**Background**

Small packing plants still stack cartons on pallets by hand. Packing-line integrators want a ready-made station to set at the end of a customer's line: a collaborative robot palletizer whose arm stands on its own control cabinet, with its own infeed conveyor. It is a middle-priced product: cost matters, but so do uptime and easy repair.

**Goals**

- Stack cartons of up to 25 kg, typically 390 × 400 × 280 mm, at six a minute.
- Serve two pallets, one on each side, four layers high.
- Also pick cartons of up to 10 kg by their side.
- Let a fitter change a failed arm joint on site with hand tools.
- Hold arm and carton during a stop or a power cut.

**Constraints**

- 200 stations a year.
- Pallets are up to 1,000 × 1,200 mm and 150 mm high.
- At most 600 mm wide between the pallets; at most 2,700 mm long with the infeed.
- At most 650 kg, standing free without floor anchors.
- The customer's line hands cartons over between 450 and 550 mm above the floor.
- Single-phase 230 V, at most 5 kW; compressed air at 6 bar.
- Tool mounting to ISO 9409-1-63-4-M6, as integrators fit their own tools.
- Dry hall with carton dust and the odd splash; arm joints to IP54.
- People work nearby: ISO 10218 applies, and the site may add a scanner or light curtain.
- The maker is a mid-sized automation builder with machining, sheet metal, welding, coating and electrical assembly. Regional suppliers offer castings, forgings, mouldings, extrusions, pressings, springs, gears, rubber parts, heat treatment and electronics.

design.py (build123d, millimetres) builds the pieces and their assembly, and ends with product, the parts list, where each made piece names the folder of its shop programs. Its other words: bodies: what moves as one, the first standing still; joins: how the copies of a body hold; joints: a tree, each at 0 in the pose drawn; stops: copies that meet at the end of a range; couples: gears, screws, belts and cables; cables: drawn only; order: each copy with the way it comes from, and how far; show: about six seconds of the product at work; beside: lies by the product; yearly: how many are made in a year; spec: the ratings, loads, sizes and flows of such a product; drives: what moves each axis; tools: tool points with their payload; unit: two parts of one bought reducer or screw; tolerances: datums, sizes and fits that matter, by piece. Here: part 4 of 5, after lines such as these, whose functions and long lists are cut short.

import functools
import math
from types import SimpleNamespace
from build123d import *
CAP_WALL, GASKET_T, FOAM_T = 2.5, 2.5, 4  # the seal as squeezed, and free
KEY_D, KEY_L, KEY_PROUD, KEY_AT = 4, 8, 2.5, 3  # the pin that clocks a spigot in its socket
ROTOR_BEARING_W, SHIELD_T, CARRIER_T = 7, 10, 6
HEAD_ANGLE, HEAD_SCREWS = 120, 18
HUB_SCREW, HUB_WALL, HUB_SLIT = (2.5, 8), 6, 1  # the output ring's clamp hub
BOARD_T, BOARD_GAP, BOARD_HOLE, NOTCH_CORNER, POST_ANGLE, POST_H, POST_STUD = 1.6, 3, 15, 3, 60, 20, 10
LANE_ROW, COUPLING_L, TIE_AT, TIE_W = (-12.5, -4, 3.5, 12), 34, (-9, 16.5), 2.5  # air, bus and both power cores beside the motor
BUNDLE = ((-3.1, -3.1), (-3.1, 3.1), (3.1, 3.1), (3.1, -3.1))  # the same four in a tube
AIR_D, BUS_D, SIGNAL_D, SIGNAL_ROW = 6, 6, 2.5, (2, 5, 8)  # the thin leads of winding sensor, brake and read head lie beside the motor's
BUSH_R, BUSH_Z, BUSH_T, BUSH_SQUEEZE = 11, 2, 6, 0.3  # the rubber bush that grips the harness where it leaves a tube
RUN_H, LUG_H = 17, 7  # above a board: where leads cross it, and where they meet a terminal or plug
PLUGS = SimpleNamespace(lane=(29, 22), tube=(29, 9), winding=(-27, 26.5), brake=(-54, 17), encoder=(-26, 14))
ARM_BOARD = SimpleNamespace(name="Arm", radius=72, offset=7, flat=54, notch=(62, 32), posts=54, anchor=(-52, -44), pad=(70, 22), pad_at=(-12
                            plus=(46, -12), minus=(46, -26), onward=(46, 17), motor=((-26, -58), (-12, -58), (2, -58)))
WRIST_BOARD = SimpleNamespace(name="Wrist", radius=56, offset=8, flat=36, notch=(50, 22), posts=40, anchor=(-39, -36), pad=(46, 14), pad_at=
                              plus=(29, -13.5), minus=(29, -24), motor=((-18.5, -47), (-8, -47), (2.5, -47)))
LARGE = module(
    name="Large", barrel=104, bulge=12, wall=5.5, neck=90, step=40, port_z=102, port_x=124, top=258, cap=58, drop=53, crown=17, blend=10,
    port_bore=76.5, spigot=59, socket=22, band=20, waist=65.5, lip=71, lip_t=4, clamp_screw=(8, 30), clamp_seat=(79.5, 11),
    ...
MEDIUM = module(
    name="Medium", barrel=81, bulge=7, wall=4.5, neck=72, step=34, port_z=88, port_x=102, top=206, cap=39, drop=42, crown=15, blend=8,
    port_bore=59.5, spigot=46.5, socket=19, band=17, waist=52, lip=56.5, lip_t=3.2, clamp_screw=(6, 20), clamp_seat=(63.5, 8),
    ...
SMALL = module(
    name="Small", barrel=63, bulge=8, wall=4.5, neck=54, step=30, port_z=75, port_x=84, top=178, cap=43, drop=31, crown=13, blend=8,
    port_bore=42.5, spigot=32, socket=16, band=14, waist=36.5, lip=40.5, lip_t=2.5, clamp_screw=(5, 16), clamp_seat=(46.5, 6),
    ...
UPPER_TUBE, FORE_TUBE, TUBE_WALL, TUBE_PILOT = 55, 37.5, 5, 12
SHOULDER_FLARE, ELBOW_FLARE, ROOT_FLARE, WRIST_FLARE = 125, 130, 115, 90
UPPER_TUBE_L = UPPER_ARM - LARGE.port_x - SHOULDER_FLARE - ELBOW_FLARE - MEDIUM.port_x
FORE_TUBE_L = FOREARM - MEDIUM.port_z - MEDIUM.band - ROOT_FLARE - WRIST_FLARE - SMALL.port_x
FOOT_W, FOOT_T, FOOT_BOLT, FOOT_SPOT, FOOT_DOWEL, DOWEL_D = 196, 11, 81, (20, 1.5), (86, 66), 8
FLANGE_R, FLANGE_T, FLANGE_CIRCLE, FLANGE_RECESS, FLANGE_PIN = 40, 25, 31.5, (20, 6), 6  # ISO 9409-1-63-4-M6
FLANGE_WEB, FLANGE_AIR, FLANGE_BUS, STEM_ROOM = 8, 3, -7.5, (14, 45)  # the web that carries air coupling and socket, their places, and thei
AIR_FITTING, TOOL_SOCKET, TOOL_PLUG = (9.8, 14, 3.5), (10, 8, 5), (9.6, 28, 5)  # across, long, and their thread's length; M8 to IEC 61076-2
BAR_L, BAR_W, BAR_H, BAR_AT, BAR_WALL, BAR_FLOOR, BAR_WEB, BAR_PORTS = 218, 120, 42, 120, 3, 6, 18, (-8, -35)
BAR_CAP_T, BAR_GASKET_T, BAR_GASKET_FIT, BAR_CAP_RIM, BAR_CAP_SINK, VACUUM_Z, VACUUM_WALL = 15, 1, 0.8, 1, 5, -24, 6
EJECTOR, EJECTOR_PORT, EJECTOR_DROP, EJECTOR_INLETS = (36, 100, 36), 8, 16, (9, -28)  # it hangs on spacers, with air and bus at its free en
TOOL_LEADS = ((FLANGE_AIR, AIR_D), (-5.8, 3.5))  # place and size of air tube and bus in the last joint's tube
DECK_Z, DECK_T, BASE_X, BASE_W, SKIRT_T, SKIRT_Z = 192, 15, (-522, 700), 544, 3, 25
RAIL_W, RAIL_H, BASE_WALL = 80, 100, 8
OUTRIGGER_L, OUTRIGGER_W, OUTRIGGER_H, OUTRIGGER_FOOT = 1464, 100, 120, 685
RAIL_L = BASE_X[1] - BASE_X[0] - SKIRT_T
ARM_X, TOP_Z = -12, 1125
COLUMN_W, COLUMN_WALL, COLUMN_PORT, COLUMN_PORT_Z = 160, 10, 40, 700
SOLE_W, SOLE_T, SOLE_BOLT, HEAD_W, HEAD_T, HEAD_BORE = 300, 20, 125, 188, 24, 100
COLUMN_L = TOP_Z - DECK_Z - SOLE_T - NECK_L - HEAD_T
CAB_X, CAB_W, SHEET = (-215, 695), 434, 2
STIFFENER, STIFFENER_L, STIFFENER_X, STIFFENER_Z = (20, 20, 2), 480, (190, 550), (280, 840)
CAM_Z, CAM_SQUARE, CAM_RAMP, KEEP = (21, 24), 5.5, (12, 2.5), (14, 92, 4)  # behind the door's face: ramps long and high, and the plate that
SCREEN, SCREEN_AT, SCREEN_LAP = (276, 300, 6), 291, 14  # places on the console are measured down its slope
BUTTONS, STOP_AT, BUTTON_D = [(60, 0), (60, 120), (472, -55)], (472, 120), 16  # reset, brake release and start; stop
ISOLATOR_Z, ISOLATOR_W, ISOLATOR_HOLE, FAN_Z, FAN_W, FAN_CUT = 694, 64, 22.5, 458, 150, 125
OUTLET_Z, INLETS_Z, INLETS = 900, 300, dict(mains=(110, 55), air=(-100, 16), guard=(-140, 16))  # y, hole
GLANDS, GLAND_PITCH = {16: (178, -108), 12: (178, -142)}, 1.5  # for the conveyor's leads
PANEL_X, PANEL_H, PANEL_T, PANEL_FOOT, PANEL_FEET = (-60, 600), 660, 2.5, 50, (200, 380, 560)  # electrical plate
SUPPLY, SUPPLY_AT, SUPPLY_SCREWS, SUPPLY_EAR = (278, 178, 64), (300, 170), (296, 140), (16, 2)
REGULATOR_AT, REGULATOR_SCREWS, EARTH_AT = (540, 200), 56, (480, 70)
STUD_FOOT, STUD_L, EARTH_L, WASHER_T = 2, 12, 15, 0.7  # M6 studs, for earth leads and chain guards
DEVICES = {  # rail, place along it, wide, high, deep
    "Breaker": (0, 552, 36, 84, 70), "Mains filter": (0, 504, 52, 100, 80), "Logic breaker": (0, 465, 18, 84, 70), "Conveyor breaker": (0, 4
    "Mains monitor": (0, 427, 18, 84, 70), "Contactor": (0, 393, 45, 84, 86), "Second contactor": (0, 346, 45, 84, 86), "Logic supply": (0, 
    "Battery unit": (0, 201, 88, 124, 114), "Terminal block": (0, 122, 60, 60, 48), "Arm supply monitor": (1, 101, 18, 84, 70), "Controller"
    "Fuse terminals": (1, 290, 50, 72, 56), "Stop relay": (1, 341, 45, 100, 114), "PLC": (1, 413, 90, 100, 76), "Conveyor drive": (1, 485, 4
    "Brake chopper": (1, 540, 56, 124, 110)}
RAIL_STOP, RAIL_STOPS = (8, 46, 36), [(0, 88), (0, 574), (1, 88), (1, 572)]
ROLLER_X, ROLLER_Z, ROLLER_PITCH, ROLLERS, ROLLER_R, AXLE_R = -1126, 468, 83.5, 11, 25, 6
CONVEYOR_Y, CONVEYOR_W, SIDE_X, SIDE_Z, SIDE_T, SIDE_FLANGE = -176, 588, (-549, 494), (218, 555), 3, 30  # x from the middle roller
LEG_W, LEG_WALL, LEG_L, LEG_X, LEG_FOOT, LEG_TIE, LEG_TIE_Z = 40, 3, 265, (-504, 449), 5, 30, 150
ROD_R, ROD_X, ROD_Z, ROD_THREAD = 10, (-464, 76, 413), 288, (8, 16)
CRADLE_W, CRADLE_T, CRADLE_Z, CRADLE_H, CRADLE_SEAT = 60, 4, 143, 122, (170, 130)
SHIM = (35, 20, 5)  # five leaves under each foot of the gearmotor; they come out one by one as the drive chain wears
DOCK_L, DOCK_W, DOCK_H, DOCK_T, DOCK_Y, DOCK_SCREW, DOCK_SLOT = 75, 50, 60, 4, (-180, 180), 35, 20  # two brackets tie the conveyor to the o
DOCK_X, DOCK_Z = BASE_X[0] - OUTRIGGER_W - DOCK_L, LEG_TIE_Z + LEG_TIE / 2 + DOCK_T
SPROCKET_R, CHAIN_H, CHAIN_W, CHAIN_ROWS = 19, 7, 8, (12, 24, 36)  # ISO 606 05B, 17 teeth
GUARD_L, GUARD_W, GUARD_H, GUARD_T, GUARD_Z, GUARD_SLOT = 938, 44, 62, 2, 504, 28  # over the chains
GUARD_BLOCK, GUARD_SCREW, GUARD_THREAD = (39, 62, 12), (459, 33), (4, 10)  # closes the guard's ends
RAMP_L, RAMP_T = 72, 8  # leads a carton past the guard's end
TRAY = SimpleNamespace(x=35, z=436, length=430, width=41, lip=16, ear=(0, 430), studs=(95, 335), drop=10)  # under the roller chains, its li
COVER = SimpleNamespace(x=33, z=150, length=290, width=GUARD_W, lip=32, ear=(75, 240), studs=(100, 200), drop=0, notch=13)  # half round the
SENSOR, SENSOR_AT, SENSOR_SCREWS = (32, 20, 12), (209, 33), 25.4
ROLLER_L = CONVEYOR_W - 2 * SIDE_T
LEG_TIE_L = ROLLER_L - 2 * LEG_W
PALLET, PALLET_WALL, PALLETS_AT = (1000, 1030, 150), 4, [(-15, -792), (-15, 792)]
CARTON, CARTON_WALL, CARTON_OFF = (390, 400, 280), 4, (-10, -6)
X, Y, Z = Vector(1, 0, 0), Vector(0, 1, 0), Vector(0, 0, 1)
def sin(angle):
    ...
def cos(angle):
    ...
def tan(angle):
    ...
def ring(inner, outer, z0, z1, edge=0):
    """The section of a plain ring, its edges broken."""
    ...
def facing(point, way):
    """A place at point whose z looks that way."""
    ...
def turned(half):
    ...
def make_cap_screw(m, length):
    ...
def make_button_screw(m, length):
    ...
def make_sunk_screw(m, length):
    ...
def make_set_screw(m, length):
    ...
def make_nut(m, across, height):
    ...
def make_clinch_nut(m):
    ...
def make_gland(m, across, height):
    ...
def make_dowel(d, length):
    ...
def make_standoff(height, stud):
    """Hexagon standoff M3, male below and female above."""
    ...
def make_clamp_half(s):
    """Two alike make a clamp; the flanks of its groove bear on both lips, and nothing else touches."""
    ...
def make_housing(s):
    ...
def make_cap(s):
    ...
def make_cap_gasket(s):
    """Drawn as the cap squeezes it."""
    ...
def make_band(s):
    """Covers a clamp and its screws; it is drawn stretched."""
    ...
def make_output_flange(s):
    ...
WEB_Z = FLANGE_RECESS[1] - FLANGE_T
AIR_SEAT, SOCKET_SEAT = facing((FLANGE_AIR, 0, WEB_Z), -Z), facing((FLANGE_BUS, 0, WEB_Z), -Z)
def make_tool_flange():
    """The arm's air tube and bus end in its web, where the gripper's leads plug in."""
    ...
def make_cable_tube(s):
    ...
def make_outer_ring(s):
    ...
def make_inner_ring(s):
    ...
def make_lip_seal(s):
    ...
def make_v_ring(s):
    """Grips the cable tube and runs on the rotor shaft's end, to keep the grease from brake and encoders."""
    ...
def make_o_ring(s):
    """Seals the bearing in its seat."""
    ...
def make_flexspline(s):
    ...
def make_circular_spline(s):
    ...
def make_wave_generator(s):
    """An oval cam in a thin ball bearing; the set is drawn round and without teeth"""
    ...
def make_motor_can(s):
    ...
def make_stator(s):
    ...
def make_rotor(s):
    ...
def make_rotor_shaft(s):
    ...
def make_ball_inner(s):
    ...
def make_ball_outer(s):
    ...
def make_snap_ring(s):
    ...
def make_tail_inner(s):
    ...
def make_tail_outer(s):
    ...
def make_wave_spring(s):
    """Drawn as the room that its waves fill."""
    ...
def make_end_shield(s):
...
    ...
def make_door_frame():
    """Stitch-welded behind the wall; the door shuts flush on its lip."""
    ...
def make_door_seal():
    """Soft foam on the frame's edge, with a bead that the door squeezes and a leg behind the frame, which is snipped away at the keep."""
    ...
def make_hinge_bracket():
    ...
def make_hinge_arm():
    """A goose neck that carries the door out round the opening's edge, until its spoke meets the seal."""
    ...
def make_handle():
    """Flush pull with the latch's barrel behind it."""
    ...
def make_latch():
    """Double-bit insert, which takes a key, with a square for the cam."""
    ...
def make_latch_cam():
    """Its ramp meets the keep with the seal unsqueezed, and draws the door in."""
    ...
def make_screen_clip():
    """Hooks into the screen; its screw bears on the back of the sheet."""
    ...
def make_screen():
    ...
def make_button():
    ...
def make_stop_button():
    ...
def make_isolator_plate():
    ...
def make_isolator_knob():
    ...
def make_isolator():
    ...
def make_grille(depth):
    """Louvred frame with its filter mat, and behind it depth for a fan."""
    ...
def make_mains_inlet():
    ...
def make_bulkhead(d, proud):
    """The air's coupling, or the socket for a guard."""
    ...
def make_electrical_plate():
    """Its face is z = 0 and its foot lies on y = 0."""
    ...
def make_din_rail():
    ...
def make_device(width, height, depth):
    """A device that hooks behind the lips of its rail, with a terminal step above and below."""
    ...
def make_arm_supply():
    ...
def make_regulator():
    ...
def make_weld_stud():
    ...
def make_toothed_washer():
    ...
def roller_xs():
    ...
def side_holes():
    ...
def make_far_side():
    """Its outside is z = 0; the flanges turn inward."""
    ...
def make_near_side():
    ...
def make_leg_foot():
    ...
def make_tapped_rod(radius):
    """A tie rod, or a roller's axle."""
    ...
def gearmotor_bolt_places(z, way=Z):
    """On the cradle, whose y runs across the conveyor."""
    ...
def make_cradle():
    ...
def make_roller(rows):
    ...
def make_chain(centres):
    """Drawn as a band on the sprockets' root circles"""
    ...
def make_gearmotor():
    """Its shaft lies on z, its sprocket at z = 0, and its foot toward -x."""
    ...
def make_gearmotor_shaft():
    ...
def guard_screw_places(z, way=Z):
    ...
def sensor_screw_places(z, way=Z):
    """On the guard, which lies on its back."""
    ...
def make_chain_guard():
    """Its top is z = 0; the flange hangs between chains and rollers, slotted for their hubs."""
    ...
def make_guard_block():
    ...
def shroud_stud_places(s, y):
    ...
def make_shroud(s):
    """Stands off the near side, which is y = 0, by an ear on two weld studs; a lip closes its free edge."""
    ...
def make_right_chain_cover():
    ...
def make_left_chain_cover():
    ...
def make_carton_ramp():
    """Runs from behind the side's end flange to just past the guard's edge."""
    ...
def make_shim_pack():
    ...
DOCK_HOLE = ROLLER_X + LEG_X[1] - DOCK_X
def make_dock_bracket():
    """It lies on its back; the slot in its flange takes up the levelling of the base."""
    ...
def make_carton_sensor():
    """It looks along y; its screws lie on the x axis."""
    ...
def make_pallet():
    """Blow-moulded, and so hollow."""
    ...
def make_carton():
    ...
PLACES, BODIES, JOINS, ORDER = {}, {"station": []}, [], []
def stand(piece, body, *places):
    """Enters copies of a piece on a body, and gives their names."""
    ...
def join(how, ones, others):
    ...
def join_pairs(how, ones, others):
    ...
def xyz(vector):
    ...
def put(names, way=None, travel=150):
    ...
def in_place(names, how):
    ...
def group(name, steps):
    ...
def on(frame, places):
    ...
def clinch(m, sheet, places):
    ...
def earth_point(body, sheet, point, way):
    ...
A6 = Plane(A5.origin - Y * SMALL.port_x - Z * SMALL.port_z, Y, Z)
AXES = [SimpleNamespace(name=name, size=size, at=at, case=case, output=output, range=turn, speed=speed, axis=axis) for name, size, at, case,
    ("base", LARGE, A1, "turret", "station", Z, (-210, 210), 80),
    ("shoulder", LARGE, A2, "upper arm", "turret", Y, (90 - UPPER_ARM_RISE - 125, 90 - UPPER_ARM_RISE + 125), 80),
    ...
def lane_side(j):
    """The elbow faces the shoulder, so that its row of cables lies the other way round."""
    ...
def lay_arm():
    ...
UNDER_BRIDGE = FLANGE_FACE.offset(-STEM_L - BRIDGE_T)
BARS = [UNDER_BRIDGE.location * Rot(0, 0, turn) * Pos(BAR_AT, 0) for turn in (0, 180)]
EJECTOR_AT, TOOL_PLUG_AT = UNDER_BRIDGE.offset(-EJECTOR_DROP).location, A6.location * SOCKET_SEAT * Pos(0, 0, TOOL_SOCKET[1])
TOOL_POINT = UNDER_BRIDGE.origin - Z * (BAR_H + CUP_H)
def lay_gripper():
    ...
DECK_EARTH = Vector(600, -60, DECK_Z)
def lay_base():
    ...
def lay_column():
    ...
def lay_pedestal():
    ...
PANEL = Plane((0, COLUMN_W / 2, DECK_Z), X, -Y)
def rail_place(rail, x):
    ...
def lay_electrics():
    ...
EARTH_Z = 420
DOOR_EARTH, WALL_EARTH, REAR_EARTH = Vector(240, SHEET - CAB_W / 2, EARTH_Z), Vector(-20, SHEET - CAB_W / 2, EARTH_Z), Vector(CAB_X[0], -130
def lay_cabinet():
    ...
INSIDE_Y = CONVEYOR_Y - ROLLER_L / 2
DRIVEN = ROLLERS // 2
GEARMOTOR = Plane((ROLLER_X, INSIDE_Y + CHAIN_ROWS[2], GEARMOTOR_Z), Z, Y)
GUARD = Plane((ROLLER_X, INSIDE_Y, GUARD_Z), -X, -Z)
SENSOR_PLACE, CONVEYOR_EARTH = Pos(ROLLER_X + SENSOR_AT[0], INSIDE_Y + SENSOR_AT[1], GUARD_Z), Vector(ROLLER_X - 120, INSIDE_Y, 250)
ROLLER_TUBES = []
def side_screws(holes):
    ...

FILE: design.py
def lay_conveyor():
    near = stand("Conveyor near side", "station", Plane((ROLLER_X, INSIDE_Y - SIDE_T, 0), -X, Y))
    far = stand("Conveyor far side", "station", Plane((ROLLER_X, INSIDE_Y + ROLLER_L + SIDE_T, 0), X, -Y))
    corners = [(ROLLER_X + x, CONVEYOR_Y + side * (ROLLER_L - LEG_W) / 2) for side in (-1, 1) for x in LEG_X]
    legs, feet = stand("Conveyor leg", "station", *[Pos(*at, LEG_FOOT) for at in corners]), stand("Leg foot", "station", *[Pos(*at) for at in corners])
    ties = stand("Leg tie", "station", *[Plane((ROLLER_X + x, INSIDE_Y + LEG_W, LEG_TIE_Z), X, Y) for x in LEG_X])
    cradle_at = Pos(ROLLER_X, CONVEYOR_Y, CRADLE_Z)
    cradle = stand("Motor cradle", "station", cradle_at)
    blocks = stand("Guard block", "station", *[Plane((ROLLER_X + side * GUARD_SCREW[0], INSIDE_Y + GUARD_BLOCK[0] / 2, GUARD_Z - GUARD_T - GUARD_BLOCK[1] / 2), Y, X).offset(-GUARD_BLOCK[2] / 2)
                                               for side in (-1, 1)])
    covers = [Plane((ROLLER_X + side * COVER.x, INSIDE_Y, COVER.z), Z * side, X * -side) for side in (-1, 1)]
    trays = [Pos(ROLLER_X + x, INSIDE_Y, TRAY.z) for x in (-TRAY.x - TRAY.length, TRAY.x)]
    right = on(covers[1], shroud_stud_places(COVER, 0))
    seats = right + [facing((2 * ROLLER_X - place.position.X, INSIDE_Y, place.position.Z), Y) for place in right]
    seats += [place for tray in trays for place in on(tray, shroud_stud_places(TRAY, 0))]
    studs = stand("Weld stud", "station", *seats)
    ramp = stand("Carton ramp", "station", Pos(ROLLER_X - GUARD_L / 2 - 1 - RAMP_L, INSIDE_Y, GUARD_Z - RAMP_T))
    join("weld", near, legs[:2] + cradle + blocks + studs + ramp)
    join("weld", far, legs[2:] + cradle)
    join_pairs("weld", ties + ties, legs)
    join_pairs("press", feet, legs)
    steps = put(near) + put(blocks + studs + ramp, Y) + earth_point("station", near, CONVEYOR_EARTH, Y) + put(legs[:2], Y) + put(ties, Y) + put(legs[2:], Y) + put(cradle, Y) + put(far, Y) + put(feet, -Z)

    motor = stand("Gearmotor", "station", GEARMOTOR) + stand("Gearmotor shaft", "conveyor drive", GEARMOTOR)
    shims = [Pos(place.position) * Rot(0, 0, 180 * (place.position.X > 0)) for place in gearmotor_bolt_places(CRADLE_T)]
    steps += put(stand("Shim pack", "station", *on(cradle_at, shims)), Z, 420) + put(motor, Z, 420)
    steps += put(stand("Cap screw M8x30", "station", *on(cradle_at, gearmotor_bolt_places(CRADLE_T + SHIM[2] + 8))), Z, 420)
    steps += put(stand("Nylon-insert nut M8", "station", *on(cradle_at, gearmotor_bolt_places(0, -Z))), -Z, 60)

    for k, x in sorted(enumerate(roller_xs()), key=lambda roller: -abs(roller[1])):
        at = facing((ROLLER_X + x, INSIDE_Y, ROLLER_Z), Y)
        tube = stand("Drive roller" if k == DRIVEN else "Roller", f"roller {k + 1}", at)
        ROLLER_TUBES.append((k, tube[0]))
        past = [[0, 0, -78], [math.copysign(200, x) - x, 0, 0]] if abs(x) < CRADLE_SEAT[0] / 2 + ROLLER_R else [[-20, 0, 0]] if x + ROLLER_R > LEG_X[1] - LEG_W / 2 else []
        steps.append({"put": stand("Roller axle", "station", at) + tube, "path": past + [[0, 0, -500]]})
    ROLLER_TUBES.sort()
    steps += side_screws(side_holes()[:ROLLERS])
    loops = [Plane((ROLLER_X + x, INSIDE_Y + CHAIN_ROWS[k % 2], ROLLER_Z), X, Y) for k, x in enumerate(roller_xs()[:-1])]
    steps += in_place(stand("Roller chain", "station", *loops) + stand("Drive chain", "station", GEARMOTOR), "wound")  # each is closed by a spring link
    for name, at in zip(("Left chain cover", "Right chain cover"), covers):
        steps.append({"put": stand(name, "station", at), "path": [[0, STUD_L - 1, 0], xyz(at.z_dir * -110), [0, 0, -400]]})
    for side, at in zip((-1, 1), trays):
        steps.append({"put": stand("Chain tray", "station", at), "path": [[0, 0, -TRAY.drop], [0, STUD_L - 1, 0], [0, 0, TRAY.drop - 60], [0, 60, 0], [side * 600, 0, 0]]})
    steps += put(stand("Nylon-insert nut M6", "station", *[seat * Pos(0, 0, STUD_FOOT + GUARD_T) for seat in seats]), Y, 20)
    steps += put(stand("Tie rod", "station", *[facing((ROLLER_X + x, INSIDE_Y, ROD_Z), Y) for x in ROD_X[:1] + ROD_X[2:]]), -Z, 300)
    steps.append({"put": stand("Tie rod", "station", facing((ROLLER_X + ROD_X[1], INSIDE_Y, ROD_Z), Y)), "path": [[60, 0, 0], [0, 0, -300]]})
    steps += side_screws(side_holes()[ROLLERS:])
    guard = stand("Chain guard", "station", GUARD)
    steps.append({"put": group("chain guard", put(guard) + clinch(3, guard, on(GUARD, sensor_screw_places(GUARD_T)))), "path": [[0, 0, 47], [0, 40, 0], [0, 0, 100]]})
    steps += put(stand("Thread lock screw M4x8", "station", *on(GUARD, guard_screw_places(0, -Z))), Z, 80)
    steps.append({"put": stand("Carton sensor", "station", SENSOR_PLACE), "path": [[0, 20, 0], [0, 0, 80]]})
    steps += put(stand("Cap screw M3x16", "station", *on(GUARD, sensor_screw_places(-SENSOR[2], -Z))), Z, 80)
    docks = [Plane((DOCK_X, CONVEYOR_Y + y, DOCK_Z), X, -Z) for y in DOCK_Y]
    steps = (put(stand("Dock bracket", "station", *docks), -X) + put(stand("Thread lock screw M8x16", "station", *[dock.location * facing((DOCK_L - DOCK_T, 0, DOCK_SCREW), -X) for dock in docks]), -X)
             + put(group("conveyor", steps), -X, 300))
    bolts = stand("Cap screw M8x45", "station", *[dock.location * facing((DOCK_HOLE, 0, 0), -Z) for dock in docks])
    steps.append({"put": bolts, "path": [[0, 0, 80], [120, 0, 0], [0, 0, 300]]})
    return steps + put(stand("Nylon-insert nut M8", "station", *[dock.location * Pos(DOCK_HOLE, 0, DOCK_T + LEG_TIE) for dock in docks]), -Z, 40)


main_line = lay_base() + lay_column() + lay_electrics() + lay_cabinet() + lay_pedestal() + lay_arm() + lay_gripper() + lay_conveyor()
main_line += put(stand("Pallet", "station", *[Pos(*at) for at in PALLETS_AT]), X, 1300)
main_line += put(stand("Carton", "tool", Pos(*CARTON_OFF) * Plane(TOOL_POINT, Y, Z).location), -Y, 500)  # held by vacuum; its 25 kg of goods are the payload
ORDER += main_line


# ---------------------------------------------------------------- cables
def cable(d, colour, corners, bend=3.2):
    """A cable along straight runs between (body, point) corners, which are rounded to bend diameters."""
    bodies, points = zip(*[(body, Vector(point)) for body, point in corners])
    ways = [(b - a).normalized() for a, b in zip(points, points[1:])]
    runs = [(b - a).length for a, b in zip(points, points[1:])]
    cuts = [0, *[bend * d * tan(a.get_angle(b) / 2) for a, b in zip(ways, ways[1:])], 0]
    room = [min(1, 0.98 * run / (a + b + 1e-9)) for run, a, b in zip(runs, cuts, cuts[1:])]
    through = [[bodies[0], xyz(points[0]), xyz(ways[0])]]
    for k in range(1, len(points) - 1):
        cut = cuts[k] * min(room[k - 1], room[k])
        if cut > 0.05:
            through.append([bodies[k], xyz(points[k] - ways[k - 1] * cut), xyz(ways[k - 1])])
        through.append([bodies[k], xyz(points[k] + ways[k] * cut), xyz(ways[k])])
    return {"d": d, "finish": colour + " plastic", "through": through + [[bodies[-1], xyz(points[-1]), xyz(ways[-1])]]}


def inside(j, *points):
    return [(j.case, j.at.from_local_coords(point)) for point in points]


def under_crown(s):
    return s.top - CAP_WALL - 4


def over_board(s):
    return s.post_z + RUN_H


def over_bush(s):
    return s.carrier_z + CARRIER_T + BUSH_Z + BUSH_T


def to_plug(j, start, at, d):
    """Down to a terminal or plug: across the board from a higher corner, or in one bow from the harness clamp."""
    s, end = j.size, Vector(*at, j.size.post_z + LUG_H)
    here = j.at.to_local_coords(start[1])
    way = Vector(end.X - here.X, end.Y - here.Y)
    if here.Z > end.Z:
        return inside(j, *[end - way.normalized() * 20 + Z * (RUN_H - LUG_H)] * (way.length > 45), end)
    radius, rise = min(3.3 * d, way.length / 2, under_crown(s) - here.Z), end.Z - here.Z
    slope = math.asin(radius / math.hypot(way.length - radius, rise)) - math.atan2(rise, way.length - radius)
    return inside(j, here + Z * radius, here + Z * radius + way.normalized() * radius * (1 + math.tan(slope / 2)), end)


def up_tube(j, offset, level):
    """From the mouth of a module's output flange through its harness clamp; the air tube goes on to under the crown."""
    heights = [over_bush(j.size)] + [level(j.size)] * (level is under_crown)
    return [(j.output, j.at.origin - j.at.z_dir * (j.size.socket - 4) + offset)] + [(j.case, j.at.origin + j.at.z_dir * z + offset) for z in heights]


def out_of_port(j, in_tube, in_lane, level):
    """From under the cap, down past the motor and out along the port's axis."""
    s, y, z, in_lane = j.size, lane_side(j) * in_tube[0], in_tube[1], lane_side(j) * in_lane
    run = max(s.spline + s.can_z + s.can_flange + 6 - s.lane - s.port_z - z, 16)
    return inside(j, (s.lane, in_lane, level(s)), (s.lane, in_lane, s.port_z + z + run), (s.lane + run, y, s.port_z + z))


def hop(k, in_tube, in_lane, level):
    """From under the cap of axis k - 1 to under the cap of axis k."""
    one, other = AXES[k - 1], AXES[k]
    ported = one if k == 1 else other
    offset = ported.at.y_dir * in_tube[0] + ported.at.z_dir * in_tube[1]
    leaving = out_of_port(one, in_tube, in_lane, level) if k < 3 else up_tube(one, offset, level)[::-1]
    return leaving + (up_tube(other, offset, level) if k == 1 else out_of_port(other, in_tube, in_lane, level)[::-1])


def terminal(name, along, upper):
    """A terminal on a rail device's step."""
    rail, x, width, height, depth = DEVICES[name]
    return (rail_place(rail, x) * Pos(along * width / 2, (height / 2 - 8) * (1 if upper else -1), depth - 15)).position


def wire(d, colour, start, end, depth, *between):
    """Out of one terminal, across in front of the devices, and into another."""
    points = [start, Vector(start.X, depth, start.Z), *between, Vector(end.X, depth, end.Z), end]
    return cable(d, colour, [("station", point) for point in points])


def lead(d, colour, start, depth, *points):
    return cable(d, colour, [("station", point) for point in (start, Vector(start.X, depth, start.Z), *points)])


def from_cabinet(source, in_tube, in_lane, level):
    """From a terminal, or for the air from the regulator, through the column to under the base's cap."""
    (y, aside), out = in_tube, PANEL.from_local_coords((*REGULATOR_AT, 27)) - X * 20
    height, front = DECK_Z + SOLE_T + COLUMN_PORT_Z + aside, in_lane - 85
    start = [source, (source.X, front, source.Z)] if source else [out, out - X * 35, (out.X - 35, front, out.Z), (125, front, out.Z + 40)]
    through = [(125, front, height), (125, y, height), (ARM_X - aside, y, height)]
    return [("station", point) for point in start + through] + up_tube(AXES[0], Y * y - X * aside, level)


def motor_leads(j):
    """Three cores, the winding's sensor, the brake and the read head: up behind the motor and across the board."""
    s = j.size
    back, rim, head = -max(s.can + 3.2 * s.lead + 1, s.board.notch[0] + 5), s.head_r + 9, Vector(cos(HEAD_ANGLE), sin(HEAD_ANGLE))
    winding, brake, reader = SIGNAL_ROW
    starts = [(d, colour, [(-math.sqrt(s.stator**2 - y**2), y, s.lead_z), (back, y, s.lead_z)], plug)
              for d, colour, y, plug in [*zip([s.lead] * 3, ["orange"] * 3, s.lead_row, s.board.motor), (SIGNAL_D, "white", winding, PLUGS.winding)]]
    starts += [(SIGNAL_D, "black", [(-s.can, brake, s.brake_z + 9), (back, brake, s.brake_z + 9)], PLUGS.brake),
               (SIGNAL_D, "grey", [head * rim + Z * (s.carrier_z - 2.5), head * (rim + 10) + Z * (s.carrier_z - 2.5), (back, reader, s.carrier_z - 9)], PLUGS.encoder)]
    cables = []
    for d, colour, points, plug in starts:
        way = inside(j, *points, (back, points[-1][1], over_board(s)))
        cables.append(cable(d, colour, way + to_plug(j, way[-1], plug, d)))
    return cables


def gripper_lead(d, colour, start, end):
    """Down the stem, over the ejector and back into its free end; the bow is slack enough to lower the gripper off its plugs."""
    level, bow = UNDER_BRIDGE.origin.Z - EJECTOR_DROP / 2 + 1, (UNDER_BRIDGE.origin + UNDER_BRIDGE.y_dir * BAR_L / 2).X
    return cable(d, colour, [("tool", point) for point in (start, (start.X, start.Y, level), (bow, start.Y, level), (bow, end.Y, end.Z), end)])


def arm_cables():
    """Base and shoulder are fed through their tubes, the other joints through their ports."""
    cables, air = [], from_cabinet(None, BUNDLE[0], LANE_ROW[0], under_crown)
    sources = [terminal("Fuse terminals", -0.7, True), terminal("Terminal block", -0.7, True), terminal("Terminal block", -0.3, True)]
    for k, j in enumerate(AXES):
        board, before = j.size.board, AXES[k - 1].size.board
        arrives = [PLUGS.tube if k < 2 else PLUGS.lane, board.plus, board.minus]
        leaves = [PLUGS.lane if k < 3 else PLUGS.tube, before.onward if j.name == "elbow" else before.plus, before.minus]
        lines = zip((BUS_D, j.size.core, j.size.core), ("grey", "red", "black"), BUNDLE[1:], LANE_ROW[1:], sources, leaves, arrives)
        for d, colour, in_tube, in_lane, source, start, end in lines:
            way = hop(k, in_tube, in_lane, over_board) if k else from_cabinet(source, in_tube, in_lane, over_board)
            cables.append(cable(d, colour, (to_plug(AXES[k - 1], way[0], start, d)[::-1] if k else []) + way + to_plug(j, way[-1], end, d)))
        air += hop(k, BUNDLE[0], LANE_ROW[0], under_crown) if k else []
        cables += motor_leads(j)
    last, in_fitting = AXES[-1], AIR_FITTING[1] - EJECTOR_PORT
    starts = (A6.location * AIR_SEAT * Pos(0, 0, in_fitting), TOOL_PLUG_AT * Pos(0, 0, TOOL_PLUG[1]))
    ends = (EJECTOR_AT * EJECTOR_AIR, EJECTOR_AT * EJECTOR_BUS * Pos(0, 0, TOOL_PLUG[1]))
    for (x, d), colour, level, z, start, end in zip(TOOL_LEADS, ("blue", "grey"), (under_crown, over_board), (FLANGE_WEB + in_fitting, TOOL_SOCKET[2]), starts, ends):
        way = up_tube(last, last.at.x_dir * x, level)[:0:-1] + [("tool", A6.from_local_coords((x, 0, WEB_Z + z)))]
        cables += [cable(d, colour, (air if d == AIR_D else to_plug(last, way[0], PLUGS.tube, d)[::-1]) + way), gripper_lead(d, colour, start.position, end.position)]
    return cables + [cable(8, "clear", [("tool", (bar * Pos(EJECTOR[0] / 2 - EJECTOR_PORT - BAR_AT, 0, VACUUM_Z)).position), ("tool", (bar * VACUUM_PORT * Pos(0, 0, 4)).position)]) for bar in BARS]


def cabinet_cables():
    switch = Vector(CAB_X[1] - SHEET - 68, 0, ISOLATOR_Z)
    inlet, air_in, guard = (Vector(CAB_X[0] + 20, y, INLETS_Z) for y, _ in INLETS.values())
    supply = [PANEL.from_local_coords((SUPPLY_AT[0] + x, SUPPLY_AT[1] + 75, SUPPLY[2])) for x in (120, 95, -100, -120)]
    earth, air_valve = PANEL.from_local_coords((*EARTH_AT, EARTH_L - PANEL_T)), PANEL.from_local_coords((*REGULATOR_AT, 27)) + X * 20
    wall_stud = WALL_EARTH + Y * STUD_L
    cables = [
        cable(10, "black", [("station", p) for p in (inlet, (-150, inlet.Y, inlet.Z), (-90, 150, inlet.Z), (650, 150, inlet.Z), (650, 150, 600), (575, -110, 600 - 100), (575, -110, switch.Z - 15), (575, -10, switch.Z - 15), switch - Y * 10 - Z * 15)]),
        cable(4, "green", [("station", p) for p in (inlet - Z * 12, (-150, inlet.Y, inlet.Z - 12), (-90, 130, 250), (620, 130, 250), (620, 20, earth.Z), (earth.X, 20, earth.Z), earth)]),
        lead(4, "green", earth, DECK_EARTH.Y, (DECK_EARTH.X, DECK_EARTH.Y, earth.Z), DECK_EARTH + Z * STUD_L),
        lead(4, "green", earth, -130, (WALL_EARTH.X, -130, EARTH_Z), wall_stud),
        cable(4, "green", [("station", wall_stud), ("station", WALL_EARTH + Vector(10, 50, -40)), ("door", DOOR_EARTH + Vector(-20, 60, -40)), ("door", DOOR_EARTH + Y * STUD_L)]),
        cable(4, "green", [("station", p) for p in (wall_stud, WALL_EARTH + Vector(-30, 50, -40), REAR_EARTH + Vector(60, 0, -40), REAR_EARTH + X * STUD_L)]),
        lead(10, "black", terminal("Breaker", 0, False), -40, (590, -40, switch.Z + 15), switch + Z * 15 - Y * 15),
        # mains
        wire(10, "black", terminal("Breaker", 0, True), terminal("Mains filter", 0, True), -45),
        wire(10, "black", terminal("Mains filter", 0.4, False), terminal("Contactor", 0.6, False), -45),
        wire(10, "black", terminal("Contactor", 0.6, True), terminal("Second contactor", 0.6, True), -45),
        wire(10, "black", terminal("Second contactor", 0.6, False), supply[0], -70),
        wire(6, "black", terminal("Mains filter", -0.6, False), terminal("Logic breaker", 0, False), -62),
        wire(6, "black", terminal("Logic breaker", 0, True), terminal("Logic supply", 0.5, True), -65),
        wire(6, "black", terminal("Second contactor", 0.1, True), terminal("Conveyor breaker", 0, True), -56),
        wire(6, "black", terminal("Conveyor breaker", 0, False), terminal("Conveyor drive", 0, True), -72),
        wire(5, "black", terminal("Logic breaker", -0.5, True), terminal("Mains monitor", 0, True), -30),
        # 48 V
        wire(5.5, "red", supply[2], terminal("Terminal block", 0.2, False), -60),
        wire(5.5, "black", supply[3], terminal("Terminal block", -0.2, False), -68),
        wire(7, "black", terminal("Terminal block", 0.7, False), terminal("Brake chopper", 0, True), -82),
        wire(4, "black", terminal("Terminal block", -0.7, False), terminal("Arm supply monitor", 0, True), -30),
        wire(5.5, "black", terminal("Terminal block", -0.45, False), terminal("Fuse terminals", -0.35, False), -76),
        # 24 V, and the brakes' rail through both contactors
        wire(6, "blue", terminal("Logic supply", -0.5, True), terminal("Battery unit", 0.5, True), -65),
        wire(6, "blue", terminal("Battery unit", 0.5, False), terminal("Fuse terminals", -0.3, True), -65),
        wire(4, "blue", terminal("Fuse terminals", -0.7, False), terminal("Controller", 0.4, False), -30),
        wire(4, "blue", terminal("Fuse terminals", 0.7, False), terminal("Stop relay", -0.7, False), -58),
        wire(4, "blue", terminal("Fuse terminals", 0, False), terminal("PLC", -0.8, False), -66),
        wire(4, "blue", terminal("Fuse terminals", 0, True), terminal("Contactor", -0.2, False), -100),
        wire(4, "blue", terminal("Contactor", -0.4, True), terminal("Second contactor", -0.4, True), -32),
        wire(4, "blue", terminal("Second contactor", -0.2, False), terminal("Fuse terminals", 0.3, True), -56),
        # stop circuit: both monitors, each contactor's coil and mirror contact, both torque-off lines, and word of a stop to controller and PLC
        wire(4, "yellow", terminal("Mains monitor", 0, False), terminal("Stop relay", 0.85, True), -84),
        wire(4, "yellow", terminal("Arm supply monitor", 0, False), terminal("Stop relay", -0.5, False), -94),
        wire(5, "yellow", terminal("Stop relay", 0.7, True), terminal("Contactor", -0.7, False), -92),
        wire(5, "yellow", terminal("Stop relay", 0.35, True), terminal("Second contactor", -0.7, False), -64),
        wire(4, "yellow", terminal("Stop relay", -0.7, True), terminal("Fuse terminals", 0.7, True), -58),
        wire(4, "yellow", terminal("Stop relay", -0.3, False), terminal("Controller", 0.7, False), -76),
        wire(4, "yellow", terminal("Stop relay", 0.7, False), terminal("PLC", -0.5, False), -58),
        lead(6, "yellow", terminal("Stop relay", 0.2, False), guard.Y, (terminal("Stop relay", 0.2, False).X, guard.Y, guard.Z), guard),
        # data
        wire(4, "grey", terminal("Controller", 0.6, True), terminal("Fuse terminals", -0.5, True), -30),
        wire(4, "grey", terminal("Controller", 0.9, False), terminal("PLC", -0.2, False), -86),
        wire(4, "grey", terminal("PLC", 0.6, False), terminal("Conveyor drive", -0.5, False), -50),
        lead(4, "blue", terminal("PLC", 0.7, True), -100, (590, -100, FAN_Z + 58), (590, -58, FAN_Z + 58), (CAB_X[1] - 62, -58, FAN_Z + 58)),
        lead(6, "grey", terminal("Controller", 0.3, True), -100, CONSOLE.from_local_coords((SCREEN_AT - 80, -100, -90)), CONSOLE.from_local_coords((SCREEN_AT - 80, -100, -42))),
        cable(6, "blue", [("station", p) for p in (air_in, (air_valve.X + 35, air_in.Y, air_in.Z), (air_valve.X + 35, air_valve.Y, air_in.Z), air_valve + X * 35, air_valve)])]
    sources = [terminal("Stop relay", -0.35, True), terminal("Fuse terminals", 0.15, True), terminal("PLC", 0.3, True), terminal("Stop relay", 0, True)]
    for k, ((x, y), source) in enumerate(zip((*BUTTONS, STOP_AT), sources)):
        stop = (x, y) == STOP_AT
        cables.append(lead(5 if stop else 4, "yellow" if stop else "grey", source, -110 - 6 * k, (source.X, -110 - 6 * k, 872), (CONSOLE.from_local_coords((x, y, -75)).X, y, 872),
                           CONSOLE.from_local_coords((x, y, -42 if stop else -36))))
    motor, sensor = GEARMOTOR.origin + Y * 235, (SENSOR_PLACE * Pos(0, 6 - SENSOR[1], 4)).position
    leg, end, side = ROLLER_X + LEG_X[1] - LEG_W / 2 - 4, ROLLER_X + GUARD_L / 2 + 8, INSIDE_Y + 6  # both leads climb behind a leg and follow the near side
    ways = [(7, terminal("Conveyor drive", 0.5, False), 0, [(leg, side + 18, 4), (leg, side + 18, 228), (motor.X + 75, side, 228), (motor.X + 75, motor.Y + 50, motor.Z), motor + Y * 50, motor]),
            (4, terminal("PLC", 0.2, False), 7, [(leg + 7, side + 46, 4), (leg, side + 46, 250), (end - 25, side + 46, 285), (end, side, 300), (end, side, sensor.Z), (sensor.X, side, sensor.Z), sensor])]
    for (x, y), (d, source, aside, way) in zip(GLANDS.values(), ways):
        cables.append(lead(d, "grey", source, y, (x, y, 380), (x, y, 4), (leg + aside, y, 4), *way))
    stud = CONVEYOR_EARTH + Y * STUD_L
    return cables + [cable(4, "green", [("station", p) for p in (motor - X * 20, motor + Vector(-20, 30), (stud.X, motor.Y + 30, stud.Z), stud)])]


def copies(piece, shape):
    return [place * shape for place in PLACES[piece]]


if __name__ == "__main__":
    assembly = Compound(children=[
        *copies("Large housing", make_housing(LARGE)),  # Large housing
        *copies("Large cap", make_cap(LARGE)),  # Large cap
        *copies("Large cap gasket", make_cap_gasket(LARGE)),  # Large cap gasket
        *copies("Large clamp half", make_clamp_half(LARGE)),  # Large clamp half
        *copies("Large band", make_band(LARGE)),  # Large band
        *copies("Large output flange", make_output_flange(LARGE)),  # Large output flange
        *copies("Large cable tube", make_cable_tube(LARGE)),  # Large cable tube
        *copies("Large main bearing outer ring", make_outer_ring(LARGE)),  # Large main bearing outer ring
        *copies("Large main bearing inner ring", make_inner_ring(LARGE)),  # Large main bearing inner ring
        *copies("Large lip seal", make_lip_seal(LARGE)),  # Large lip seal
        *copies("Large O-ring", make_o_ring(LARGE)),  # Large O-ring
        *copies("Large flexspline", make_flexspline(LARGE)),  # Large flexspline
        *copies("Large circular spline", make_circular_spline(LARGE)),  # Large circular spline
        *copies("Large wave generator", make_wave_generator(LARGE)),  # Large wave generator
        *copies("Large motor can", make_motor_can(LARGE)),  # Large motor can
        *copies("Large stator", make_stator(LARGE)),  # Large stator
        *copies("Large rotor", make_rotor(LARGE)),  # Large rotor
        *copies("Large rotor shaft", make_rotor_shaft(LARGE)),  # Large rotor shaft
        *copies("Large rotor bearing inner ring", make_ball_inner(LARGE)),  # Large rotor bearing inner ring
        *copies("Large rotor bearing outer ring", make_ball_outer(LARGE)),  # Large rotor bearing outer ring
        *copies("Large snap ring", make_snap_ring(LARGE)),  # Large snap ring
        *copies("Large wave spring", make_wave_spring(LARGE)),  # Large wave spring
        *copies("Large end shield", make_end_shield(LARGE)),  # Large end shield
        *copies("Large brake", make_brake(LARGE)),  # Large brake
        *copies("Large brake disc", make_brake_disc(LARGE)),  # Large brake disc
        *copies("Large motor encoder ring", make_motor_ring(LARGE)),  # Large motor encoder ring
        *copies("Large output encoder ring", make_output_ring(LARGE)),  # Large output encoder ring
        *copies("Large encoder read head", make_read_head(LARGE)),  # Large encoder read head
        *copies("Large board carrier", make_carrier(LARGE)),  # Large board carrier
        *copies("Large tail bearing inner ring", make_tail_inner(LARGE)),  # Large tail bearing inner ring
        *copies("Large tail bearing outer ring", make_tail_outer(LARGE)),  # Large tail bearing outer ring
        *copies("Medium housing", make_housing(MEDIUM)),  # Medium housing
        *copies("Medium cap", make_cap(MEDIUM)),  # Medium cap
        *copies("Medium cap gasket", make_cap_gasket(MEDIUM)),  # Medium cap gasket
        *copies("Medium clamp half", make_clamp_half(MEDIUM)),  # Medium clamp half
        *copies("Medium band", make_band(MEDIUM)),  # Medium band
        *copies("Medium output flange", make_output_flange(MEDIUM)),  # Medium output flange
        *copies("Medium cable tube", make_cable_tube(MEDIUM)),  # Medium cable tube
        *copies("Medium main bearing outer ring", make_outer_ring(MEDIUM)),  # Medium main bearing outer ring
        *copies("Medium main bearing inner ring", make_inner_ring(MEDIUM)),  # Medium main bearing inner ring
        *copies("Medium lip seal", make_lip_seal(MEDIUM)),  # Medium lip seal
        *copies("Medium O-ring", make_o_ring(MEDIUM)),  # Medium O-ring
        *copies("Medium flexspline", make_flexspline(MEDIUM)),  # Medium flexspline
        *copies("Medium circular spline", make_circular_spline(MEDIUM)),  # Medium circular spline
        *copies("Medium wave generator", make_wave_generator(MEDIUM)),  # Medium wave generator
        *copies("Medium motor can", make_motor_can(MEDIUM)),  # Medium motor can
        *copies("Medium stator", make_stator(MEDIUM)),  # Medium stator
        *copies("Medium rotor", make_rotor(MEDIUM)),  # Medium rotor
        *copies("Medium rotor shaft", make_rotor_shaft(MEDIUM)),  # Medium rotor shaft
        *copies("Medium rotor bearing inner ring", make_ball_inner(MEDIUM)),  # Medium rotor bearing inner ring
        *copies("Medium rotor bearing outer ring", make_ball_outer(MEDIUM)),  # Medium rotor bearing outer ring
        *copies("Medium snap ring", make_snap_ring(MEDIUM)),  # Medium snap ring
        *copies("Medium wave spring", make_wave_spring(MEDIUM)),  # Medium wave spring
        *copies("Medium end shield", make_end_shield(MEDIUM)),  # Medium end shield
        *copies("Medium brake", make_brake(MEDIUM)),  # Medium brake
        *copies("Medium brake disc", make_brake_disc(MEDIUM)),  # Medium brake disc
        *copies("Medium motor encoder ring", make_motor_ring(MEDIUM)),  # Medium motor encoder ring
        *copies("Medium output encoder ring", make_output_ring(MEDIUM)),  # Medium output encoder ring
        *copies("Medium encoder read head", make_read_head(MEDIUM)),  # Medium encoder read head
        *copies("Medium board carrier", make_carrier(MEDIUM)),  # Medium board carrier
        *copies("Medium tail bearing inner ring", make_tail_inner(MEDIUM)),  # Medium tail bearing inner ring
        *copies("Medium tail bearing outer ring", make_tail_outer(MEDIUM)),  # Medium tail bearing outer ring
        *copies("Small housing", make_housing(SMALL)),  # Small housing
        *copies("Small cap", make_cap(SMALL)),  # Small cap
        *copies("Small cap gasket", make_cap_gasket(SMALL)),  # Small cap gasket
        *copies("Small clamp half", make_clamp_half(SMALL)),  # Small clamp half
        *copies("Small band", make_band(SMALL)),  # Small band
        *copies("Small output flange", make_output_flange(SMALL)),  # Small output flange
        *copies("Small cable tube", make_cable_tube(SMALL)),  # Small cable tube
        *copies("Small main bearing outer ring", make_outer_ring(SMALL)),  # Small main bearing outer ring
        *copies("Small main bearing inner ring", make_inner_ring(SMALL)),  # Small main bearing inner ring
        *copies("Small lip seal", make_lip_seal(SMALL)),  # Small lip seal
        *copies("Small O-ring", make_o_ring(SMALL)),  # Small O-ring
        *copies("Small flexspline", make_flexspline(SMALL)),  # Small flexspline
        *copies("Small circular spline", make_circular_spline(SMALL)),  # Small circular spline
        *copies("Small wave generator", make_wave_generator(SMALL)),  # Small wave generator
        *copies("Small motor can", make_motor_can(SMALL)),  # Small motor can
        *copies("Small stator", make_stator(SMALL)),  # Small stator
        *copies("Small rotor", make_rotor(SMALL)),  # Small rotor
        *copies("Small rotor shaft", make_rotor_shaft(SMALL)),  # Small rotor shaft
        *copies("Small rotor bearing inner ring", make_ball_inner(SMALL)),  # Small rotor bearing inner ring
        *copies("Small rotor bearing outer ring", make_ball_outer(SMALL)),  # Small rotor bearing outer ring
        *copies("Small snap ring", make_snap_ring(SMALL)),  # Small snap ring
        *copies("Small wave spring", make_wave_spring(SMALL)),  # Small wave spring
        *copies("Small end shield", make_end_shield(SMALL)),  # Small end shield
        *copies("Small brake", make_brake(SMALL)),  # Small brake
        *copies("Small brake disc", make_brake_disc(SMALL)),  # Small brake disc
        *copies("Small motor encoder ring", make_motor_ring(SMALL)),  # Small motor encoder ring
        *copies("Small output encoder ring", make_output_ring(SMALL)),  # Small output encoder ring
        *copies("Small encoder read head", make_read_head(SMALL)),  # Small encoder read head
        *copies("Small board carrier", make_carrier(SMALL)),  # Small board carrier
        *copies("Small tail bearing inner ring", make_tail_inner(SMALL)),  # Small tail bearing inner ring
        *copies("Small tail bearing outer ring", make_tail_outer(SMALL)),  # Small tail bearing outer ring
        *copies("Tool flange", make_tool_flange()),  # Tool flange
        *copies("Arm drive board", make_drive_board(ARM_BOARD)),  # Arm drive board
        *copies("Wrist drive board", make_drive_board(WRIST_BOARD)),  # Wrist drive board
        *copies("Arm thermal pad", make_thermal_pad(ARM_BOARD)),  # Arm thermal pad
        *copies("Wrist thermal pad", make_thermal_pad(WRIST_BOARD)),  # Wrist thermal pad
        *copies("Long carrier leg", make_carrier_leg(LARGE)),  # Long carrier leg
        *copies("Short carrier leg", make_carrier_leg(MEDIUM)),  # Short carrier leg
        *copies("Cap post", make_standoff(POST_H, POST_STUD)),  # Cap post
        *copies("Board spacer", turned(ring(1.6, 3, 0, BOARD_GAP))),  # Board spacer
        *copies("Pedestal", make_pedestal()),  # Pedestal

        *copies("Window grommet", make_window_grommet()),  # Window grommet
        *copies("Upper arm shoulder end", make_link_end(LARGE, UPPER_TUBE, SHOULDER_FLARE)),  # Upper arm shoulder end
        *copies("Upper arm tube", make_link_tube(UPPER_TUBE, UPPER_TUBE_L)),  # Upper arm tube
        *copies("Upper arm elbow end", make_link_end(MEDIUM, UPPER_TUBE, ELBOW_FLARE)),  # Upper arm elbow end
        *copies("Forearm root", make_forearm_root()),  # Forearm root
        *copies("Forearm tube", make_link_tube(FORE_TUBE, FORE_TUBE_L)),  # Forearm tube
        *copies("Forearm wrist end", make_link_end(SMALL, FORE_TUBE, WRIST_FLARE)),  # Forearm wrist end
        *copies("Stem", make_stem()),  # Stem
        *copies("Bridge", make_bridge()),  # Bridge
        *copies("Air fitting", make_air_fitting()),  # Air fitting
        *copies("Tool socket", make_tool_socket()),  # Tool socket
        *copies("Tool plug", make_tool_plug()),  # Tool plug
        *copies("Ejector plug", make_ejector_plug()),  # Ejector plug
        *copies("Ejector spacer", turned(ring(2.15, 4, 0, EJECTOR_DROP))),  # Ejector spacer
        *copies("Ejector", make_ejector()),  # Ejector
        *copies("Cup bar", make_cup_bar()),  # Cup bar
        *copies("Bar gasket", make_bar_gasket()),  # Bar gasket
        *copies("Bar end cap", make_bar_cap()),  # Bar end cap
        *copies("Push-in fitting", make_push_in_fitting()),  # Push-in fitting
        *copies("Suction cup", make_suction_cup()),  # Suction cup
        *copies("Deck", make_deck()),  # Deck
        *copies("Base rail", make_tube(RAIL_W, RAIL_H, BASE_WALL, RAIL_L, RAIL_HOLES)),  # Base rail
        *copies("Cross member", make_tube(RAIL_W, RAIL_H, BASE_WALL, CROSS_L, CROSS_HOLES)),  # Cross member
        *copies("Outrigger", make_tube(OUTRIGGER_W, OUTRIGGER_H, BASE_WALL, OUTRIGGER_L, OUTRIGGER_HOLES)),  # Outrigger
        *copies("Outrigger lid", make_outrigger_lid()),  # Outrigger lid
        *copies("Skirt", make_skirt()),  # Skirt
        *copies("Base front", make_base_front()),  # Base front
        *copies("Foot block", make_foot_block()),  # Foot block
        *copies("Levelling foot", make_levelling_foot()),  # Levelling foot
        *copies("Foot pad", make_foot_pad()),  # Foot pad
        *copies("Ballast plate", make_ballast()),  # Ballast plate
        *copies("Column sole", make_column_sole()),  # Column sole
        *copies("Column", make_tube(COLUMN_W, COLUMN_W, COLUMN_WALL, COLUMN_L, COLUMN_HOLES)),  # Column
        *copies("Column neck", make_column_neck()),  # Column neck
        *copies("Column head", make_column_head()),  # Column head
        *copies("Cabinet wall", make_wall()),  # Cabinet wall
        *copies("Cabinet roof", make_roof()),  # Cabinet roof
        *copies("Console", make_console()),  # Console
        *copies("Rear corner", make_rear_corner()),  # Rear corner
        *copies("Near front corner", make_front_corner(-1)),  # Near front corner
        *copies("Far front corner", make_front_corner(1)),  # Far front corner
        *copies("Near cleat", make_cleat()),  # Near cleat
        *copies("Far cleat", make_far_cleat()),  # Far cleat
        *copies("Rear panel", make_rear_panel()),  # Rear panel
        *copies("Rear panel seal", make_rear_panel_seal()),  # Rear panel seal
        *copies("Door", make_door()),  # Door
        *copies("Door seal", make_door_seal()),  # Door seal
        *copies("Hinge bracket", make_hinge_bracket()),  # Hinge bracket
        *copies("Hinge arm", make_hinge_arm()),  # Hinge arm
        *copies("Door handle", make_handle()),  # Door handle
        *copies("Door latch", make_latch()),  # Door latch
        *copies("Weld stud", make_weld_stud()),  # Weld stud
        *copies("Touch screen", make_screen()),  # Touch screen
        *copies("Push button", make_button()),  # Push button
        *copies("Stop button", make_stop_button()),  # Stop button
        *copies("Isolator plate", make_isolator_plate()),  # Isolator plate
        *copies("Isolator knob", make_isolator_knob()),  # Isolator knob
        *copies("Isolator", make_isolator()),  # Isolator
        *copies("Filter fan", make_grille(62)),  # Filter fan
        *copies("Outlet grille", make_grille(20)),  # Outlet grille
        *copies("Mains inlet", make_mains_inlet()),  # Mains inlet
        *copies("Air inlet", make_bulkhead(INLETS["air"][1], 22)),  # Air inlet
        *copies("Guard socket", make_bulkhead(INLETS["guard"][1], 12)),  # Guard socket
        *copies("Electrical plate", make_electrical_plate()),  # Electrical plate
        *copies("DIN rail", make_din_rail()),  # DIN rail
        *copies("Arm supply", make_arm_supply()),  # Arm supply
        *copies("Filter regulator", make_regulator()),  # Filter regulator
        *copies("Conveyor near side", make_near_side()),  # Conveyor near side
        *copies("Conveyor far side", make_far_side()),  # Conveyor far side
        *copies("Conveyor leg", make_tube(LEG_W, LEG_W, LEG_WALL, LEG_L)),  # Conveyor leg
        *copies("Leg foot", make_leg_foot()),  # Leg foot
        *copies("Leg tie", make_tube(LEG_TIE, LEG_TIE, LEG_WALL, LEG_TIE_L, LEG_TIE_HOLES)),  # Leg tie
        *copies("Motor cradle", make_cradle()),  # Motor cradle
        *copies("Tie rod", make_tapped_rod(ROD_R)),  # Tie rod
        *copies("Roller axle", make_tapped_rod(AXLE_R)),  # Roller axle
        *copies("Roller", make_roller(2)),  # Roller
        *copies("Drive roller", make_roller(3)),  # Drive roller
        *copies("Roller chain", make_chain(ROLLER_PITCH)),  # Roller chain
        *copies("Drive chain", make_chain(ROLLER_Z - GEARMOTOR.origin.Z)),  # Drive chain
        *copies("Gearmotor", make_gearmotor()),  # Gearmotor
        *copies("Gearmotor shaft", make_gearmotor_shaft()),  # Gearmotor shaft
        *copies("Carton sensor", make_carton_sensor()),  # Carton sensor
        *copies("Pallet", make_pallet()),  # Pallet
        *copies("Carton", make_carton()),  # Carton
        *copies("Thin nut M16", make_nut(16, 24, 8)),  # Thin nut M16
        *copies("Thin nut M16x1", make_nut(16, 24, 8)),  # Thin nut M16x1
        *copies("Dowel 4x8", make_dowel(KEY_D, KEY_L)),  # Dowel 4x8
        *copies("Dowel 6x16", make_dowel(FLANGE_PIN, 16)),  # Dowel 6x16
        *copies("Dowel 8x20", make_dowel(DOWEL_D, 20)),  # Dowel 8x20
        *copies("Latch cam", make_latch_cam()),  # Latch cam
        *copies("Latch keep", make_plate(*KEEP)),  # Latch keep
        *copies("Lock nut M22", make_nut(22, 27, 5)),  # Lock nut M22
        *copies("Thread lock screw M8x16", make_button_screw(8, 16)),  # Thread lock screw M8x16
        *copies("Toothed washer", make_toothed_washer()),  # Toothed washer
        *copies("Nut M6", make_nut(6, 10, 5.2)),  # Nut M6
        *copies("Screen clip", make_screen_clip()),  # Screen clip
        *copies("Harness clamp", make_harness_clamp()),  # Harness clamp
        *copies("Large harness bush", make_harness_bush(bundle(LARGE.core))),  # Large harness bush
        *copies("Medium harness bush", make_harness_bush(bundle(MEDIUM.core))),  # Medium harness bush
        *copies("Tool harness bush", make_harness_bush(TOOL_BUNDLE)),  # Tool harness bush
        *copies("Clamp tie", make_clamp_tie()),  # Clamp tie
        *copies("Cable tie", make_cable_tie()),  # Cable tie
        *copies("Air union", make_coupling(6, 2.2)),  # Air union
        *copies("Large V-ring", make_v_ring(LARGE)),  # Large V-ring
        *copies("Large power coupling", make_coupling(LARGE.core, 1.2)),  # Large power coupling
        *copies("Medium V-ring", make_v_ring(MEDIUM)),  # Medium V-ring
        *copies("Medium power coupling", make_coupling(MEDIUM.core, 1.2)),  # Medium power coupling
        *copies("Small V-ring", make_v_ring(SMALL)),  # Small V-ring
        *copies("Rail stop", make_device(*RAIL_STOP)),  # Rail stop
        *copies("Door frame", make_door_frame()),  # Door frame
        *copies("Door stiffener", make_tube(*STIFFENER, STIFFENER_L)),  # Door stiffener
        *copies("Chain guard", make_chain_guard()),  # Chain guard
        *copies("Guard block", make_guard_block()),  # Guard block
        *copies("Carton ramp", make_carton_ramp()),  # Carton ramp
        *copies("Shim pack", make_shim_pack()),  # Shim pack
        *copies("Dock bracket", make_dock_bracket()),  # Dock bracket
        *copies("Clinch nut M3", make_clinch_nut(3)),  # Clinch nut M3
        *copies("Clinch nut M4", make_clinch_nut(4)),  # Clinch nut M4
        *copies("Clinch stud M6x15", make_dowel(6, EARTH_L)),  # Clinch stud M6x15
        *copies("Gland M16", make_gland(16, 19, 25)),  # Gland M16
        *copies("Gland M12", make_gland(12, 15, 22)),  # Gland M12
        *copies("Nylon-insert nut M8", make_nut(8, 13, 9.2)),  # Nylon-insert nut M8
        *copies("Thread lock screw M4x8", make_button_screw(4, 8)),  # Thread lock screw M4x8
        *copies("Thread lock screw M6x10", make_button_screw(6, 10)),  # Thread lock screw M6x10
        *copies("Chain tray", make_shroud(TRAY)),  # Chain tray
        *copies("Left chain cover", make_left_chain_cover()),  # Left chain cover
        *copies("Right chain cover", make_right_chain_cover()),  # Right chain cover
        *copies("Nylon-insert nut M6", make_nut(6, 10, 7)),  # Nylon-insert nut M6
        *copies("Breaker", make_device(*DEVICES["Breaker"][2:])),  # Breaker
        *copies("Logic breaker", make_device(*DEVICES["Logic breaker"][2:])),  # Logic breaker
        *copies("Conveyor breaker", make_device(*DEVICES["Conveyor breaker"][2:])),  # Conveyor breaker
        *copies("Battery unit", make_device(*DEVICES["Battery unit"][2:])),  # Battery unit
        *copies("Fuse terminals", make_device(*DEVICES["Fuse terminals"][2:])),  # Fuse terminals
        *copies("Mains filter", make_device(*DEVICES["Mains filter"][2:])),  # Mains filter
        *copies("Contactor", make_device(*DEVICES["Contactor"][2:])),  # Contactor
        *copies("Second contactor", make_device(*DEVICES["Second contactor"][2:])),  # Second contactor
        *copies("Logic supply", make_device(*DEVICES["Logic supply"][2:])),  # Logic supply
        *copies("Stop relay", make_device(*DEVICES["Stop relay"][2:])),  # Stop relay
        *copies("Mains monitor", make_device(*DEVICES["Mains monitor"][2:])),  # Mains monitor
        *copies("Arm supply monitor", make_device(*DEVICES["Arm supply monitor"][2:])),  # Arm supply monitor
        *copies("Terminal block", make_device(*DEVICES["Terminal block"][2:])),  # Terminal block
        *copies("Controller", make_device(*DEVICES["Controller"][2:])),  # Controller
        *copies("PLC", make_device(*DEVICES["PLC"][2:])),  # PLC
        *copies("Conveyor drive", make_device(*DEVICES["Conveyor drive"][2:])),  # Conveyor drive
        *copies("Brake chopper", make_device(*DEVICES["Brake chopper"][2:])),  # Brake chopper
        *copies("Cap screw M2.5x8", make_cap_screw(*HUB_SCREW)),  # Cap screw M2.5x8
        *copies("Set screw M3x10", make_set_screw(3, 10)),  # Set screw M3x10
        *copies("Button screw M3x6", make_button_screw(3, 6)),  # Button screw M3x6
        *copies("Button screw M3x10", make_button_screw(3, 10)),  # Button screw M3x10
        *copies("Button screw M4x8", make_button_screw(4, 8)),  # Button screw M4x8
        *copies("Cap screw M10x50", make_cap_screw(10, 50)),  # Cap screw M10x50
        *copies("Cap screw M12x35", make_cap_screw(12, 35)),  # Cap screw M12x35
        *copies("Cap screw M12x55", make_cap_screw(12, 55)),  # Cap screw M12x55
        *copies("Cap screw M14x60", make_cap_screw(14, 60)),  # Cap screw M14x60
        *copies("Cap screw M3x16", make_cap_screw(3, 16)),  # Cap screw M3x16
        *copies("Cap screw M3x35", make_cap_screw(3, 35)),  # Cap screw M3x35
        *copies("Cap screw M4x20", make_cap_screw(4, 20)),  # Cap screw M4x20
        *copies("Cap screw M4x35", make_cap_screw(4, 35)),  # Cap screw M4x35
        *copies("Cap screw M4x45", make_cap_screw(4, 45)),  # Cap screw M4x45
        *copies("Cap screw M4x60", make_cap_screw(4, 60)),  # Cap screw M4x60
        *copies("Cap screw M5x16", make_cap_screw(5, 16)),  # Cap screw M5x16
        *copies("Cap screw M4x50", make_cap_screw(4, 50)),  # Cap screw M4x50
        *copies("Cap screw M6x20", make_cap_screw(6, 20)),  # Cap screw M6x20
        *copies("Cap screw M5x65", make_cap_screw(5, 65)),  # Cap screw M5x65
        *copies("Cap screw M6x35", make_cap_screw(6, 35)),  # Cap screw M6x35
        *copies("Cap screw M6x70", make_cap_screw(6, 70)),  # Cap screw M6x70
        *copies("Cap screw M6x90", make_cap_screw(6, 90)),  # Cap screw M6x90
        *copies("Cap screw M8x30", make_cap_screw(8, 30)),  # Cap screw M8x30
        *copies("Cap screw M8x45", make_cap_screw(8, 45)),  # Cap screw M8x45
        *copies("Cap screw M8x90", make_cap_screw(8, 90)),  # Cap screw M8x90
        *copies("Countersunk screw M3x8", make_sunk_screw(3, 8)),  # Countersunk screw M3x8
        *copies("Countersunk screw M5x25", make_sunk_screw(5, 25)),  # Countersunk screw M5x25
        *copies("Countersunk screw M6x25", make_sunk_screw(6, 25)),  # Countersunk screw M6x25
